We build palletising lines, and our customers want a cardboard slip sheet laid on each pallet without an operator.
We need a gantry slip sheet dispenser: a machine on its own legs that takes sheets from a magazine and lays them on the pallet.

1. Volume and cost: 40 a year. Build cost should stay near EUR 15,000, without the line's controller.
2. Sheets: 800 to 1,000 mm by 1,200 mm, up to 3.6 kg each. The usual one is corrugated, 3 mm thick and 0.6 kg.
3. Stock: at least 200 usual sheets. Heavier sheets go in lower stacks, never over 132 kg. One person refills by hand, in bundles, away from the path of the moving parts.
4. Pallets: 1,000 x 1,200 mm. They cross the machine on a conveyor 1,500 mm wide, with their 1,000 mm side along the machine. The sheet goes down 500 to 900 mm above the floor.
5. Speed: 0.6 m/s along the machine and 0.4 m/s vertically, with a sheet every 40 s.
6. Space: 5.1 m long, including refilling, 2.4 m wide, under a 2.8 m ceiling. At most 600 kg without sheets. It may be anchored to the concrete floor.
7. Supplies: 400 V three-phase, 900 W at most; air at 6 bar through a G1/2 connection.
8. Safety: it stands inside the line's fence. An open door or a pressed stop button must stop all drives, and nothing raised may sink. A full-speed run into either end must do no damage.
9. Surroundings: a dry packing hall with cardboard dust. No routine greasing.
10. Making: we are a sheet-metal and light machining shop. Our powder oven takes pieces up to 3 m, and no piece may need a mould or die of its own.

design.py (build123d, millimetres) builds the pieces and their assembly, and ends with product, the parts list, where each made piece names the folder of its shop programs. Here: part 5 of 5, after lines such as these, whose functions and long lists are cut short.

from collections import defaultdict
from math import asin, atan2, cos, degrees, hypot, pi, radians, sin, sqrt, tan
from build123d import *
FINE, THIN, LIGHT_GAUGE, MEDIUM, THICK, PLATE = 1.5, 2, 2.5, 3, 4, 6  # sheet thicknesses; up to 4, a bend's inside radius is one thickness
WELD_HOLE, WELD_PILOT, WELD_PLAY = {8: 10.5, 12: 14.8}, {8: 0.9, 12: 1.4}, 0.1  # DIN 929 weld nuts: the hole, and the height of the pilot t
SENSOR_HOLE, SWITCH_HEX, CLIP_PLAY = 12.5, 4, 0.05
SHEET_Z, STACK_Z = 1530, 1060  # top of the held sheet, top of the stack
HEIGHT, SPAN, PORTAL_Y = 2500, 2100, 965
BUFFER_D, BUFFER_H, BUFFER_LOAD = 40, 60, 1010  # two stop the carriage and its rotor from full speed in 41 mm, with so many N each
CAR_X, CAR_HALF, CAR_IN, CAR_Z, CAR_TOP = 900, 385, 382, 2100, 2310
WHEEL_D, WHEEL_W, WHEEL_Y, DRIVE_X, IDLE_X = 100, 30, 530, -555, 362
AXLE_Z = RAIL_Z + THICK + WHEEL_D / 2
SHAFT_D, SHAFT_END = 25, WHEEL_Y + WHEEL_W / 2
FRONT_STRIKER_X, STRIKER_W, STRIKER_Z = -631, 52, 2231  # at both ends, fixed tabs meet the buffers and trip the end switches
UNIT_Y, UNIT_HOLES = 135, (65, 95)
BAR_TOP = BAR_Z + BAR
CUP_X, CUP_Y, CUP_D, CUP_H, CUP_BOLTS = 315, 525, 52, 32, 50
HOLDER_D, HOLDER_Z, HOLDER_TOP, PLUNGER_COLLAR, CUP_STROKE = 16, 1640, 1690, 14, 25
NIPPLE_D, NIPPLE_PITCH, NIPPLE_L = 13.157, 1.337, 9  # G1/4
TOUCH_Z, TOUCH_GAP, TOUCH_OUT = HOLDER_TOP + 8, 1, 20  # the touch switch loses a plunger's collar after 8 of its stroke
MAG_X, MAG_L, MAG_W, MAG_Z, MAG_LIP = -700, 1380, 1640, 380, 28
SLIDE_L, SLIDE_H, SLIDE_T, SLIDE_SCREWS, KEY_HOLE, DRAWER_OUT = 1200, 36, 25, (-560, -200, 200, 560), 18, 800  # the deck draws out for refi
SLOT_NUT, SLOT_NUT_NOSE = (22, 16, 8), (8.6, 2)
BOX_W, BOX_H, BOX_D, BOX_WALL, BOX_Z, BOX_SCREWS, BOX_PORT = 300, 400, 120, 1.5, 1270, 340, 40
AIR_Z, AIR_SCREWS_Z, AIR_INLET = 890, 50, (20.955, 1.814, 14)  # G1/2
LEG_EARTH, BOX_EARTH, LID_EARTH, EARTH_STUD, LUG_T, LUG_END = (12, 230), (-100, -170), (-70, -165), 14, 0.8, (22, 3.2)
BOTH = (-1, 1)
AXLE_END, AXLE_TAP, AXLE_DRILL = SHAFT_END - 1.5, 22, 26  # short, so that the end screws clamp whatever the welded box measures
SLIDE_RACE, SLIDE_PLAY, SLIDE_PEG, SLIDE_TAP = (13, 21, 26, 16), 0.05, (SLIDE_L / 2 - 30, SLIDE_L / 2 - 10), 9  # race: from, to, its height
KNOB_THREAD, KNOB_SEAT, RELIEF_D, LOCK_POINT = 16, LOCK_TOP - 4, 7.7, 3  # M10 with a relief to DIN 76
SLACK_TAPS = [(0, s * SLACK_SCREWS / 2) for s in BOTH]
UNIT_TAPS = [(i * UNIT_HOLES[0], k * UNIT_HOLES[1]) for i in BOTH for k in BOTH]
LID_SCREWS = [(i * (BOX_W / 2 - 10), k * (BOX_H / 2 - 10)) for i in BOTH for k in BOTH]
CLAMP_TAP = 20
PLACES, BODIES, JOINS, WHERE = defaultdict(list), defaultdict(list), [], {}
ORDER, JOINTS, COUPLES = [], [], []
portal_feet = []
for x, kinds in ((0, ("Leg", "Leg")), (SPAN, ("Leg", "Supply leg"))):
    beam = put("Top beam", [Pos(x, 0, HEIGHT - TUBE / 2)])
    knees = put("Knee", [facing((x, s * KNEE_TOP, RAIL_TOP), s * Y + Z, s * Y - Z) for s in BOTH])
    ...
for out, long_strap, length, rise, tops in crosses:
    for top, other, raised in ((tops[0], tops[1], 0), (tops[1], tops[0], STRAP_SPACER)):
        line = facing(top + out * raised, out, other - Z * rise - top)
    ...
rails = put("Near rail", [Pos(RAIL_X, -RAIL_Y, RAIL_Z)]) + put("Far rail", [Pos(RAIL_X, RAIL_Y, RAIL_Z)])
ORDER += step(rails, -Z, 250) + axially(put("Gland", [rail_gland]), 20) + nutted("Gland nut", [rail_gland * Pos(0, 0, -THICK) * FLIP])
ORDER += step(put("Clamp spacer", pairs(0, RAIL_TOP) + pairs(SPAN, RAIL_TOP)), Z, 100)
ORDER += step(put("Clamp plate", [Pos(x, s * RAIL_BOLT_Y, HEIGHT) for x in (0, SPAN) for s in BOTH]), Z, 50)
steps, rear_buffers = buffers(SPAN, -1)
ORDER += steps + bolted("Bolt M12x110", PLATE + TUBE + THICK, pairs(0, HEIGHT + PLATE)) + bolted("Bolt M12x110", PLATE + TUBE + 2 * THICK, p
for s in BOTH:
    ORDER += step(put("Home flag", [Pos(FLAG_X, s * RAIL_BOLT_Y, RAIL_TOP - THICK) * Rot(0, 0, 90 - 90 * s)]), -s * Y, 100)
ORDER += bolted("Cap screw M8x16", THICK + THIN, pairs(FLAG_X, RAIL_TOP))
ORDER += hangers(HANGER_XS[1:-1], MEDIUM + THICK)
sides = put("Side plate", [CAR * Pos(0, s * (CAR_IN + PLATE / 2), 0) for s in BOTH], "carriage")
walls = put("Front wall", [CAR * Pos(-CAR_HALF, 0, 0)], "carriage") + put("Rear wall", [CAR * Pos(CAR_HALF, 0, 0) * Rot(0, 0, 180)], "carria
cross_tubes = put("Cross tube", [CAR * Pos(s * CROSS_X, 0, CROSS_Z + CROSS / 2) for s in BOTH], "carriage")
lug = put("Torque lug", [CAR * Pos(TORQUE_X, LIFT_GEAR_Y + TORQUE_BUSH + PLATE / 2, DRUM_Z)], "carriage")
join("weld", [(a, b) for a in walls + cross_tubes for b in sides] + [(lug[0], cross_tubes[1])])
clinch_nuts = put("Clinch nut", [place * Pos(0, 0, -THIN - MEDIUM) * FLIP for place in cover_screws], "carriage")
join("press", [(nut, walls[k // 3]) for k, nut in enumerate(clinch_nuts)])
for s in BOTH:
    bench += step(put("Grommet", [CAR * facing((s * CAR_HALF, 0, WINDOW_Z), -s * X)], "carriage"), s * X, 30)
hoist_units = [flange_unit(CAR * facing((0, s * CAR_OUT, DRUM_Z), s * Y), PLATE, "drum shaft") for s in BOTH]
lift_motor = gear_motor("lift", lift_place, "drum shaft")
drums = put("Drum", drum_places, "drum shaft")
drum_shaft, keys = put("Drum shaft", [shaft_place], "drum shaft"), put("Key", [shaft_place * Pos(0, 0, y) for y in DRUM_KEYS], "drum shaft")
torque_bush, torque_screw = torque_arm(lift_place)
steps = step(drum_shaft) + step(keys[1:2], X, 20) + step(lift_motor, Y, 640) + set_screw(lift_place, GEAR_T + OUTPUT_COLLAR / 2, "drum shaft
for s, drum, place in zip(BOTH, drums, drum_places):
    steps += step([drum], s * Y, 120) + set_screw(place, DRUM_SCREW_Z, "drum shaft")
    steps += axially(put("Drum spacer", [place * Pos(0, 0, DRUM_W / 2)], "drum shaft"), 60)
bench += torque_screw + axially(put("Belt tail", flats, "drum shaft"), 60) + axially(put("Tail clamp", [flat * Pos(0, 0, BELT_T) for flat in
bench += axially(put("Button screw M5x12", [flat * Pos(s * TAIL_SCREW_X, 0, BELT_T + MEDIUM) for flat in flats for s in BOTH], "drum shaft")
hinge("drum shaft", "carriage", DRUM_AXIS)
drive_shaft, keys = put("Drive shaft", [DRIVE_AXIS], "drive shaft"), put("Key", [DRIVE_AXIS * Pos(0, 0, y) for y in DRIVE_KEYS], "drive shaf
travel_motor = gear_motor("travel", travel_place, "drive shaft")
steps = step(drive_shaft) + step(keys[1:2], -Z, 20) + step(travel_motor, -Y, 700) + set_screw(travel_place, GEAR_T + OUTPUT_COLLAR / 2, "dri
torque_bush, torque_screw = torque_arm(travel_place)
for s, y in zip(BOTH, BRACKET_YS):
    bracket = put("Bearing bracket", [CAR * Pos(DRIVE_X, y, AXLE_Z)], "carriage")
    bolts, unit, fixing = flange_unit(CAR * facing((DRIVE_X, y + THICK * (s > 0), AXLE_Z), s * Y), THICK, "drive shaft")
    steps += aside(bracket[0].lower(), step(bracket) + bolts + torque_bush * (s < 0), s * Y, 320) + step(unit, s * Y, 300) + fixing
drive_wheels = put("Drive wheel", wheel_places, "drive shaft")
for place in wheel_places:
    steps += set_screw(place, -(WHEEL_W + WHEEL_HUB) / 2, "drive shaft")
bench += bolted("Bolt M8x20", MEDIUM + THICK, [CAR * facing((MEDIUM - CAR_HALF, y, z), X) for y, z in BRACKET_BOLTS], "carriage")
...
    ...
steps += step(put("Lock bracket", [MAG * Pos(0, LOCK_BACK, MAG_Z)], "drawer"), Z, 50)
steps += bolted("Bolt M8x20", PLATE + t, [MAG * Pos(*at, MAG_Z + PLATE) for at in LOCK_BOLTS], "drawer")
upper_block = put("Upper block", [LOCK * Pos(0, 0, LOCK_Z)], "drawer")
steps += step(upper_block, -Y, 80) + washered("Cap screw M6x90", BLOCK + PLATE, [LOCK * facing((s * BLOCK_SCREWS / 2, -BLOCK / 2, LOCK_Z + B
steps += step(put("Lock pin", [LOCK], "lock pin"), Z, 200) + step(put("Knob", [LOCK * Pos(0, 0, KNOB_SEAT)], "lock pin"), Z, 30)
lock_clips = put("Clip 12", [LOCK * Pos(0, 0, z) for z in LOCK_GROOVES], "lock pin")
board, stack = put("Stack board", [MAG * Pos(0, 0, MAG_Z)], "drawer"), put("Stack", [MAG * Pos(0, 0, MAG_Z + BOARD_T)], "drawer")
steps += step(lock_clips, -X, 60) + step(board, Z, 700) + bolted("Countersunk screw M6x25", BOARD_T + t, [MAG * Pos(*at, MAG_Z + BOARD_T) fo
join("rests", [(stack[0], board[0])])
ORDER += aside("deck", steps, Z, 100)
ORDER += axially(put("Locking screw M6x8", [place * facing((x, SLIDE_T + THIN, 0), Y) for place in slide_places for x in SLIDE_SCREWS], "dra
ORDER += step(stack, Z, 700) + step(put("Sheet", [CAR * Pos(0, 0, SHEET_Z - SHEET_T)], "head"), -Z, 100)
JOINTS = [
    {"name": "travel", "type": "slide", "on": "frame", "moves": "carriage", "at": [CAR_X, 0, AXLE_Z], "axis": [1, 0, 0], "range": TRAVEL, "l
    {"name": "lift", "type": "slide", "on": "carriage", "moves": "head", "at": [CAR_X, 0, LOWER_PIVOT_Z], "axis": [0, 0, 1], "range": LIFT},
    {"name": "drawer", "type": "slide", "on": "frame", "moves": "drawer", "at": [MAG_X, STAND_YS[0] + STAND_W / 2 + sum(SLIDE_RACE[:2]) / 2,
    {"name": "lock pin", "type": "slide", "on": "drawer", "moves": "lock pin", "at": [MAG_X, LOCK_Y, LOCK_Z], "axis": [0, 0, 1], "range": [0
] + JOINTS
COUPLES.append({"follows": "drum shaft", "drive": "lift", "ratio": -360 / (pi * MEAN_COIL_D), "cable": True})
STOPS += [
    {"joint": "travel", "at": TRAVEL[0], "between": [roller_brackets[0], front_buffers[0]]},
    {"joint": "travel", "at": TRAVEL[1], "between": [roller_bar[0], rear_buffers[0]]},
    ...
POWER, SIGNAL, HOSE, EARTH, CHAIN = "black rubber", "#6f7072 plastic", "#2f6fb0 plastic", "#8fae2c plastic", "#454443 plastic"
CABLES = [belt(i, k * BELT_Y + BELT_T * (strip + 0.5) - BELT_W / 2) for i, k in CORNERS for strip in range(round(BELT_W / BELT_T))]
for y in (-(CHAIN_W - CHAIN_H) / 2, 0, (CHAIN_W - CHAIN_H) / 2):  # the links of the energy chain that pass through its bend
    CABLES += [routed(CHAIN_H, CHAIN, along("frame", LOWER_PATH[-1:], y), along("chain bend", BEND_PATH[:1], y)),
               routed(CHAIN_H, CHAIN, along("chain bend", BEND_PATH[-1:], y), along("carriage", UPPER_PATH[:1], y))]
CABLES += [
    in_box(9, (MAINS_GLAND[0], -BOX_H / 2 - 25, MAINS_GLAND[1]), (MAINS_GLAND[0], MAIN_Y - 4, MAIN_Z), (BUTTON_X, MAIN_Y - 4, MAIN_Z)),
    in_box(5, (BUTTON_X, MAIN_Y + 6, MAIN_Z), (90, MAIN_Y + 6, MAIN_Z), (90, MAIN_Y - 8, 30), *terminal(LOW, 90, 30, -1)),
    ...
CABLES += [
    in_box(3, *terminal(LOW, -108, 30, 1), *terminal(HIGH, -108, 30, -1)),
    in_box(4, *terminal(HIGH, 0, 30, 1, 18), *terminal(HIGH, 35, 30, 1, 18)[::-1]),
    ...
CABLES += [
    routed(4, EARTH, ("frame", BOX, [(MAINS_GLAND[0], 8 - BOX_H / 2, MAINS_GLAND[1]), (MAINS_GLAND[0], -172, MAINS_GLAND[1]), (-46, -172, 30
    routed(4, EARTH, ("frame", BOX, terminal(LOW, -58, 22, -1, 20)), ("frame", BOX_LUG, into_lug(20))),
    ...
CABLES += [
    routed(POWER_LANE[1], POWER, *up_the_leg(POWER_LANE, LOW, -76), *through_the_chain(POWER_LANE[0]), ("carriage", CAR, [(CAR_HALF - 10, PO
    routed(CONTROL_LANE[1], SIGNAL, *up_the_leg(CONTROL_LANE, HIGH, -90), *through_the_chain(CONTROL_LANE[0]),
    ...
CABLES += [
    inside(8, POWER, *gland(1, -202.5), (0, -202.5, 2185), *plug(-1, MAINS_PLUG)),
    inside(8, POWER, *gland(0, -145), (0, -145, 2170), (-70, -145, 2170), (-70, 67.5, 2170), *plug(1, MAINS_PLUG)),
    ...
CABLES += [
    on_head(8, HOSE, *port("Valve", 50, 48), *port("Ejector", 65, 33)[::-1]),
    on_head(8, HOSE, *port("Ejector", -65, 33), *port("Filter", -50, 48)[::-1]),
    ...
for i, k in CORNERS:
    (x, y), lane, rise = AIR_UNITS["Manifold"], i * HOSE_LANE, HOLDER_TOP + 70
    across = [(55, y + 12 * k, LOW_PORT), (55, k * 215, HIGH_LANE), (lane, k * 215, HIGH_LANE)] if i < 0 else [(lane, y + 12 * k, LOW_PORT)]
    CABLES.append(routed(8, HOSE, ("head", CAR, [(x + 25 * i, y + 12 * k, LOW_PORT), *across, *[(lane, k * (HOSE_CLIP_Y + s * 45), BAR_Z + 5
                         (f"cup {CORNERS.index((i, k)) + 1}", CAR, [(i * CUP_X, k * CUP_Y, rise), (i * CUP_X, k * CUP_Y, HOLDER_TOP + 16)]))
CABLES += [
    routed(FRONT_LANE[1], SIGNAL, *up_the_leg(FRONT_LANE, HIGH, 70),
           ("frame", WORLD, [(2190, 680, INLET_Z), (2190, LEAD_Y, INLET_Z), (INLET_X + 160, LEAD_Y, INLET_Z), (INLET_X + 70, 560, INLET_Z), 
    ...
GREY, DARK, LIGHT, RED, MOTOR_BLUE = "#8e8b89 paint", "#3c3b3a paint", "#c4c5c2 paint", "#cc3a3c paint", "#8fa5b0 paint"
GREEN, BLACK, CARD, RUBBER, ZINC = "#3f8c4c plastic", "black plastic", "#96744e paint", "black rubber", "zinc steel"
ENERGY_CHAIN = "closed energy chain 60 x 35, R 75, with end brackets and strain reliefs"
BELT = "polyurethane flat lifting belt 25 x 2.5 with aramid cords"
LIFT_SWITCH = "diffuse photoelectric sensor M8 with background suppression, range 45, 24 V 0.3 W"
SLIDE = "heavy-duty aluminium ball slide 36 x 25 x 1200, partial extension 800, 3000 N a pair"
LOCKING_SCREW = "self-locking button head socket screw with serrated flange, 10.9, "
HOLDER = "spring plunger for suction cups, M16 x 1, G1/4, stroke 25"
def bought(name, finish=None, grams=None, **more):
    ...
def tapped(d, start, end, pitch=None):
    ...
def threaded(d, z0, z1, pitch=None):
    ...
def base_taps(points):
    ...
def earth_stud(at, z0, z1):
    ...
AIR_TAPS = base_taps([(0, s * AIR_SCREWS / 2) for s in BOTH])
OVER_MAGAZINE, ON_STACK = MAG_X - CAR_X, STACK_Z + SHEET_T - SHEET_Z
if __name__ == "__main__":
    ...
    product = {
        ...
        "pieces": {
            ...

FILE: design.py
            "Bush": bought("dry polymer flanged bush 16 x 18 x 7", BLACK, 1, material="PA6"),
            "Key": bought("parallel key DIN 6885 A 8 x 7 x 36", "steel", 15),
            "Belt end": bought(BELT + ", its lower end", RUBBER, 6, material="TPU"),
            "Belt tail": bought(BELT + ", its upper end", RUBBER, 4, material="TPU"),
            "Chain lower run": bought(ENERGY_CHAIN, CHAIN, 2000, material="PA6"),
            "Chain bend": bought(ENERGY_CHAIN, CHAIN, 1500, material="PA6"),
            "Chain upper run": bought(ENERGY_CHAIN, CHAIN, 800, material="PA6"),
            "Tip chain": bought("closed energy chain 60 x 35, R 125, short, with reverse-bend links, end brackets and strain reliefs", CHAIN, 1300, material="PA6"),  # it does not move, and carries only the front end switch's lead
            "Buffer": bought("cellular polyurethane buffer 40 x 60 with M8 stud", RUBBER, 60, material="foam", threads=[threaded(8, 0, -16)]),
            "Top pad": bought("rubber buffer 30 x 40 with M8 stud", RUBBER, 50, material="rubber NR", threads=[threaded(8, 0, -16)]),
            "Grommet": bought("oval cable grommet 70 x 40", RUBBER, 18, material="rubber EPDM"),
            "Turnbuckle": bought("fork turnbuckle M12 with lock nuts", ZINC, 750),
            "Slide rail": bought(SLIDE, "aluminium", 2000, threads=[tapped(6, (x, 0, 0), (x, SLIDE_TAP, 0)) for x in SLIDE_SCREWS]),
            "Slide member": bought(SLIDE, "aluminium", 1100, threads=[tapped(6, (x, SLIDE_T, 0), (x, SLIDE_T - SLIDE_TAP, 0)) for x in SLIDE_SCREWS]),
            "Holder sleeve": bought(HOLDER, "aluminium", 35, threads=[threaded(16, BAR_TOP, HOLDER_TOP, 1)]),
            "Holder plunger": bought(HOLDER, "stainless steel", 70, threads=[threaded(NIPPLE_D, SHEET_Z + CUP_H, SHEET_Z + CUP_H - NIPPLE_L, NIPPLE_PITCH)]),
            "Holder spring": bought(HOLDER, "stainless steel", 6),
            "Holder nut": bought("ISO4035 M16x1"),
            "Suction cup": bought("bellows suction cup 52 with a moulded-in G1/4 insert", RUBBER, 20, material="rubber NBR", threads=[tapped(NIPPLE_D, (0, 0, CUP_H), (0, 0, CUP_H - NIPPLE_L), NIPPLE_PITCH)]),
            "Valve": bought("3/2 solenoid valve G1/4, 24 V 2 W", BLACK, 180, threads=AIR_TAPS),
            "Ejector": bought("multistage vacuum ejector with silencer, 6 bar, 200 l/min", DARK, 350, threads=AIR_TAPS),
            "Filter": bought("vacuum filter G1/4, 20 micron", "#c9ccce plastic", 120, threads=AIR_TAPS),
            "Manifold": bought("push-in manifold, six ports for 8 mm tube", "aluminium", 140, threads=AIR_TAPS),
            "Vacuum switch": bought("vacuum switch with gauge, 24 V 1 W", BLACK, 70, threads=AIR_TAPS),
            "Sensor splitter": bought("four-port M12 sensor and actuator splitter with 12-pole trunk, 24 V", BLACK, 150, threads=AIR_TAPS),
            "Inverter": bought("decentralised inverter 400 V 0.55 kW, 1.6 A (2.4 A peak), brake output, braking resistor, encoder input, three limit inputs, two-channel safe torque off in and out", "#5d6366 paint", 3000, threads=base_taps(UNIT_TAPS)),
            "Terminal box": bought("sealed terminal box with terminals, 400 V 16 A", LIGHT, 900, threads=base_taps(UNIT_TAPS)),
            "IO block": bought("fieldbus input and output block, 24 V 4 A, ten M12 ports, of them two bus outlets for drives and a 12-pole one for a splitter", BLACK, 500, threads=base_taps([(0, k * UNIT_HOLES[1]) for k in BOTH])),
            "Connection box": bought("steel enclosure 300 x 400 x 120, with two top-hat rails and earth stud", LIGHT, 3700, threads=[tapped(5, (x, y, BOX_D), (x, y, BOX_D - 14)) for x, y in LID_SCREWS]
                                     + [earth_stud(BOX_EARTH, BOX_WALL, BOX_WALL + EARTH_STUD)]),
            "Box lid": bought("lid for enclosure 300 x 400, with seal and earth stud", LIGHT, 1400, threads=[earth_stud(LID_EARTH, 0, -EARTH_STUD)]),
            "Power supply": bought("rail power supply 400 V to 24 V 60 W", "aluminium", 450, material="PA6"),  # PA6 is its rail clip; the case is metal
            "Safety relay": bought("two-channel safety relay 24 V 2 W with monitored manual reset, feedback loop and four safety contacts", "#e0c020 plastic", 200, material="PA6"),
            "Contactor": bought("three-pole contactor 400 V 9 A with mirror contact, coil 24 V 3 W", BLACK, 300, material="PA6"),
            "Fuse holder": bought("three-pole touch-proof rail fuse holder 400 V with 6 A fuses", LIGHT, 180, material="PA6"),
            "Power terminals": bought("row of covered rail terminals 400 V 16 A with earth terminals", "#9a9a9a plastic", 120, material="PA6"),
            "Terminal row": bought("row of 26 rail terminals for 24 V and signals", "#9a9a9a plastic", 200, material="PA6"),
            "Input module": bought("fieldbus rail module with eight inputs, 24 V 2 W", LIGHT, 150, material="PA6"),
            "Main switch": bought("padlockable three-pole main switch 400 V 16 A with shrouded terminals, 22 mm", "#c0281e plastic", 130, threads=[threaded(22, 0, -14, 1)]),
            "Stop button": bought("emergency stop button, two channels 24 V, 22 mm", "#c0281e plastic", 70, threads=[threaded(22, 0, -14, 1)]),
            "Earth lug": bought("crimp ring terminal 4 mm2, hole 6.4", ZINC, 2, material="copper"),
            "Cable entry": bought("multiple cable grommet 40", RUBBER, 15, material="rubber EPDM"),
            "Leg clamp": bought("cable clamp block for seven cables", BLACK, 35, material="PA6", threads=[tapped(6, (0, 0, 0), (0, 0, CLAMP_TAP))]),
            "Arm clamp": bought("cable clamp block for four cables", BLACK, 20, material="PA6", threads=[tapped(6, (0, 0, 0), (0, 0, CLAMP_TAP))]),
            "P-clip": bought("P-clip for 8 mm cable", ZINC, 4),
            "Lead clip": bought("self-adhesive cable clip 5", BLACK, 1, material="PA6"),
            "Hose clip": bought("self-adhesive cable clip 8", BLACK, 1, material="PA6"),
            "Button nut": bought("ring nut M22 x 1", BLACK, 4, threads=[tapped(22, (0, 0, 0), (0, 0, 6), 1)]),
            "Gland": bought("GLAND M16"),
            "Gland nut": bought("gland lock nut M16 x 1.5", BLACK, 3, threads=[tapped(16, (0, 0, 0), (0, 0, 5), 1.5)]),
            "Air regulator": bought("air service unit G1/2: lockable valve, filter and 6 bar regulator", DARK, 900, threads=[tapped(6, (0, s * AIR_SCREWS_Z / 2, 0), (0, s * AIR_SCREWS_Z / 2, 14)) for s in BOTH]
                                    + [tapped(AIR_INLET[0], (-50, 0, 30), (AIR_INLET[2] - 50, 0, 30), AIR_INLET[1])]),
            "Photocell": bought("diffuse photoelectric sensor M12, 24 V 0.5 W", "stainless steel", 30, threads=[threaded(12, 0, -25, 1)]),
            "End switch": bought("photoelectric sensor M12 with background suppression, range 170, 24 V 0.5 W", "stainless steel", 30, threads=[threaded(12, 0, -25, 1)]),
            "Home switch": bought("inductive proximity switch M12, non-flush, range 8, 24 V 0.3 W", "stainless steel", 40, threads=[threaded(12, 0, -17, 1)]),
            "Top switch": bought(LIFT_SWITCH, "stainless steel", 20, threads=[threaded(8, 0, -17, 1)]),
            "Bottom switch": bought(LIFT_SWITCH, "stainless steel", 20, threads=[threaded(8, 0, -17, 1)]),
            "Touch switch": bought("inductive proximity switch M8, range 2, 24 V 0.3 W", "stainless steel", 20, threads=[threaded(8, SWITCH_HEX + THIN + TOUCH_OUT, SWITCH_HEX, 1)]),
            "Slack switch": bought("compact limit switch with sprung roller lever, light action, operating force 1 N at most, 24 V 1 A", DARK, 110, threads=base_taps(SLACK_TAPS)),
            "Sensor nut M12": bought("ISO4035 M12x1"),
            "Sensor nut M8": bought("ISO4035 M8x1"),
            "Clamp lever": bought("adjustable clamp lever M8 x 20", DARK, 90, threads=[threaded(8, 0, -20)]),
            "Slot nut": bought("slot nut M8 for a 9 mm slot", ZINC, 22, threads=[tapped(8, (0, 0, -SLOT_NUT_NOSE[1]), (0, 0, SLOT_NUT[2]))]),
            "Knob": bought("ball knob DIN 319 40, M10", BLACK, 40, threads=[tapped(10, (0, 0, 0), (0, 0, KNOB_THREAD + 8))]),
            "Clip 10": bought("DIN6799 10"),
            "Clip 12": bought("DIN6799 12"),
            "Clinch nut": bought("CLINCH M6"),
            "Clinch stud": bought("STUD M6x16"),
            "Weld nut M12": bought("hexagon weld nut DIN 929 M12", GREY, 14, material="mild steel S235", threads=[tapped(12, (0, 0, -WELD_PILOT[12]), (0, 0, 10))]),
            "Weld nut M8": bought("hexagon weld nut DIN 929 M8", GREY, 5, material="mild steel S235", threads=[tapped(8, (0, 0, -WELD_PILOT[8]), (0, 0, 6.5))]),
            "Strap spacer": bought("washer DIN 7989 M12", ZINC, 19),
            "End washer": bought("washer ISO 7094 M8", ZINC, 13),
            "Wide washer M6": bought("wide washer ISO 7093 for M6", ZINC, 3),
            "Washer M10": bought("ISO7089 M10"),
            "Bolt M6x20": bought("ISO4017 M6x20"),
            "Bolt M6x55": bought("ISO4017 M6x55"),
            "Bolt M8x20": bought("ISO4017 M8x20"),
            "Bolt M8x55": bought("ISO4017 M8x55"),
            "Bolt M10x20": bought("ISO4017 M10x20"),
            "Bolt M10x35": bought("ISO4017 M10x35"),
            "Bolt M12x25": bought("ISO4017 M12x25"),
            "Bolt M12x30": bought("ISO4017 M12x30"),
            "Bolt M12x110": bought("ISO4017 M12x110"),
            "Cap screw M6x16": bought("ISO4762 M6x16"),
            "Cap screw M6x50": bought("ISO4762 M6x50"),
            "Cap screw M6x55": bought("ISO4762 M6x55"),
            "Cap screw M6x90": bought("ISO4762 M6x90"),
            "Cap screw M8x16": bought("ISO4762 M8x16", "blackened steel"),
            "Button screw M5x6": bought("ISO7380 M5x6"),
            "Button screw M5x12": bought("ISO7380 M5x12"),
            "Button screw M6x12": bought("ISO7380 M6x12"),
            "Locking screw M5x10": bought(LOCKING_SCREW + "M5 x 10", "blackened steel", 2.6, threads=[threaded(5, 0, -10)]),
            "Locking screw M6x8": bought(LOCKING_SCREW + "M6 x 8", "blackened steel", 3.7, threads=[threaded(6, 0, -8)]),
            "Locking screw M6x12": bought(LOCKING_SCREW + "M6 x 12", "blackened steel", 4.4, threads=[threaded(6, 0, -12)]),
            "Locking bolt M8x20": bought("self-locking hexagon bolt with serrated flange, 8.8, M8 x 20", ZINC, 17, threads=[threaded(8, 0, -20)]),
            "Set screw M6x8": bought("ISO4026 M6x8"),
            "Lock nut M6": bought("ISO7040 M6"),
            "Lock nut M8": bought("ISO7040 M8"),
            "Lock nut M10": bought("ISO7040 M10"),
            "Lock nut M12": bought("ISO7040 M12"),
            "Countersunk screw M6x25": bought("ISO10642 M6x25"),
        },
        "bodies": dict(BODIES),
        "joins": JOINS,
        "joints": JOINTS,
        "loops": LOOPS,
        "couples": COUPLES,
        "stops": STOPS,
        "springs": SPRINGS,
        "tolerances": {"Rear axle": {"general": "ISO 2768-mK", "datums": [[SHAFT_D / 3, 0, -AXLE_END]],
                                     "features": [{"at": [SHAFT_D / 2, 0, WHEEL_Y], "size": "h6", "ra": 0.8}]}},
        # Each gear motor gives 44 Nm at 77 rpm. The travel reaches its speed at 75 Hz, and is limited by the grip of its two wheels, which carry
        # 635 N; ramps of 0.4 m/s2 ask 100 N. The home switch corrects any slip at each trip. Each end switch sees a striker 120 before its buffer: it
        # sets the count anew, and a carriage that comes faster than 300 mm/s is braked there, within 80. The belts leave the full drums at a radius
        # of 68; head and sheet ask 280 N, under a quarter of what the brake holds. The last 50 above the stack or the load are lowered at 50 mm/s,
        # until the touch switch tells that the cups have landed. A slack switch or the bottom switch stops the lowering in the inverter itself.
        "drives": [
            {"joint": "travel", "by": [travel_motor[4], travel_motor[3]], "rated": 315, "peak": 380, "speed": 600, "brake": True},
            {"joint": "lift", "by": [lift_motor[4], lift_motor[3]], "rated": 645, "peak": 970, "speed": 400, "brake": True},
        ],
        "tools": [{"on": "Head pan-1", "at": [CAR_X, 0, SHEET_Z], "payload_kg": 3.6}],

        # 400 V 3~, 6 A, from the line's supply switch outside the fence: mains gland, main switch, fuses, two contactors in series, power terminals,
        # 10 mm cable with earth in the energy chain, terminal box, both inverters. Only the main switch's shrouded terminals stay live when it is off.
        # 24 V, 2.5 A: power supply, terminal row, 8 mm supply and fieldbus cable in the chain, input and output block, 12-core cable to the splitter.
        # 6 bar, 200 l/min: air regulator, 8 mm hose in the chain and down the scissors, valve, ejector; its vacuum: filter, manifold, four cups.
        # Lift motor (1.1 A, 1.7 A peak) and its 400 V brake: Inverter-1 (1.6 A, 2.4 A peak), 9 mm cable; its encoder: Inverter-1, 6 mm cable.
        # Travel motor, brake and encoder: the same on Inverter-2, through the front window. Each inverter's fieldbus: a bus outlet of the block.
        # Both slack switches, bottom switch: limit inputs of Inverter-1. Home switch, top switch: input and output block. 4 mm leads.
        # Valve, vacuum switch, sheet sensor, touch switch: splitter, 4 mm leads. Both end switches: input module, 5 mm leads.
        # Fieldbus to the line's controller: first signal gland, terminal row, input module, and on to the carriage.
        # The machine stands inside the line's fence. Second gland: the fence's door switches. Third gland: the station outside its door, with the only
        # reset button and a stop button; like the controller it is part of the line. Door switches and both stop buttons: two channels to the safety
        # relay. It drops both contactors, whose mirror contacts lie in its reset loop, and by a 6 mm two-channel cable of its own in the chain the
        # safe torque off of Inverter-1, looped on to Inverter-2, so that the brakes close.
        # Earth: power terminals, and from them box, lid and frame; by the 10 mm cable the terminal box, and from it the carriage, its shelves, inverters and motors.
        "cables": CABLES,
        "order": ORDER,
        "show": [
            {"move": {"lift": 200}, "seconds": 0.5},
            {"move": {"travel": OVER_MAGAZINE}, "seconds": 1.5},
            {"move": {"lift": ON_STACK}, "seconds": 0.8},
            {"move": {"lift": 200}, "seconds": 0.8},
            {"move": {"travel": SPAN / 2 - CAR_X}, "seconds": 1.5},
            {"move": {"lift": -1000}, "seconds": 1.2},
            {"move": {"lift": 0, "travel": 0}, "seconds": 1.2},
        ],
        "stands": False,
        "mounted": portal_feet + stand_feet,  # each foot takes two M10 floor anchors on site
        "spec": {
            "grams": 450000,
            "volts": 400, "watts": 900,
            "mates": [["Air regulator-1", "G1/2"]],
            "loads": [{"on": "Stack board-1", "newtons": 1300, "way": [0, 0, -1]}, {"on": "Knob-1", "newtons": 200, "way": [0, 1, 0]},
                      {"on": front_buffers[0], "newtons": BUFFER_LOAD, "way": [-1, 0, 0]}, {"on": rear_buffers[0], "newtons": BUFFER_LOAD, "way": [1, 0, 0]},
                      {"on": roller_brackets[0], "newtons": BUFFER_LOAD, "way": [1, 0, 0], "at": [CAR_X + FRONT_STRIKER_X, -WHEEL_Y, AXLE_Z]},
                      {"on": deck[0], "newtons": 800, "way": [0, 0, -1], "at": [MAG_X - 330, 750, MAG_Z]}],
            "flows": [{"of": "air", "bar": 0.3, "in": [CAR_X + CUP_X, CUP_Y, SHEET_Z + 2], "out": [CAR_X + CUP_X, CUP_Y, HOLDER_TOP + 14], "bore": 5}],
        },
    }
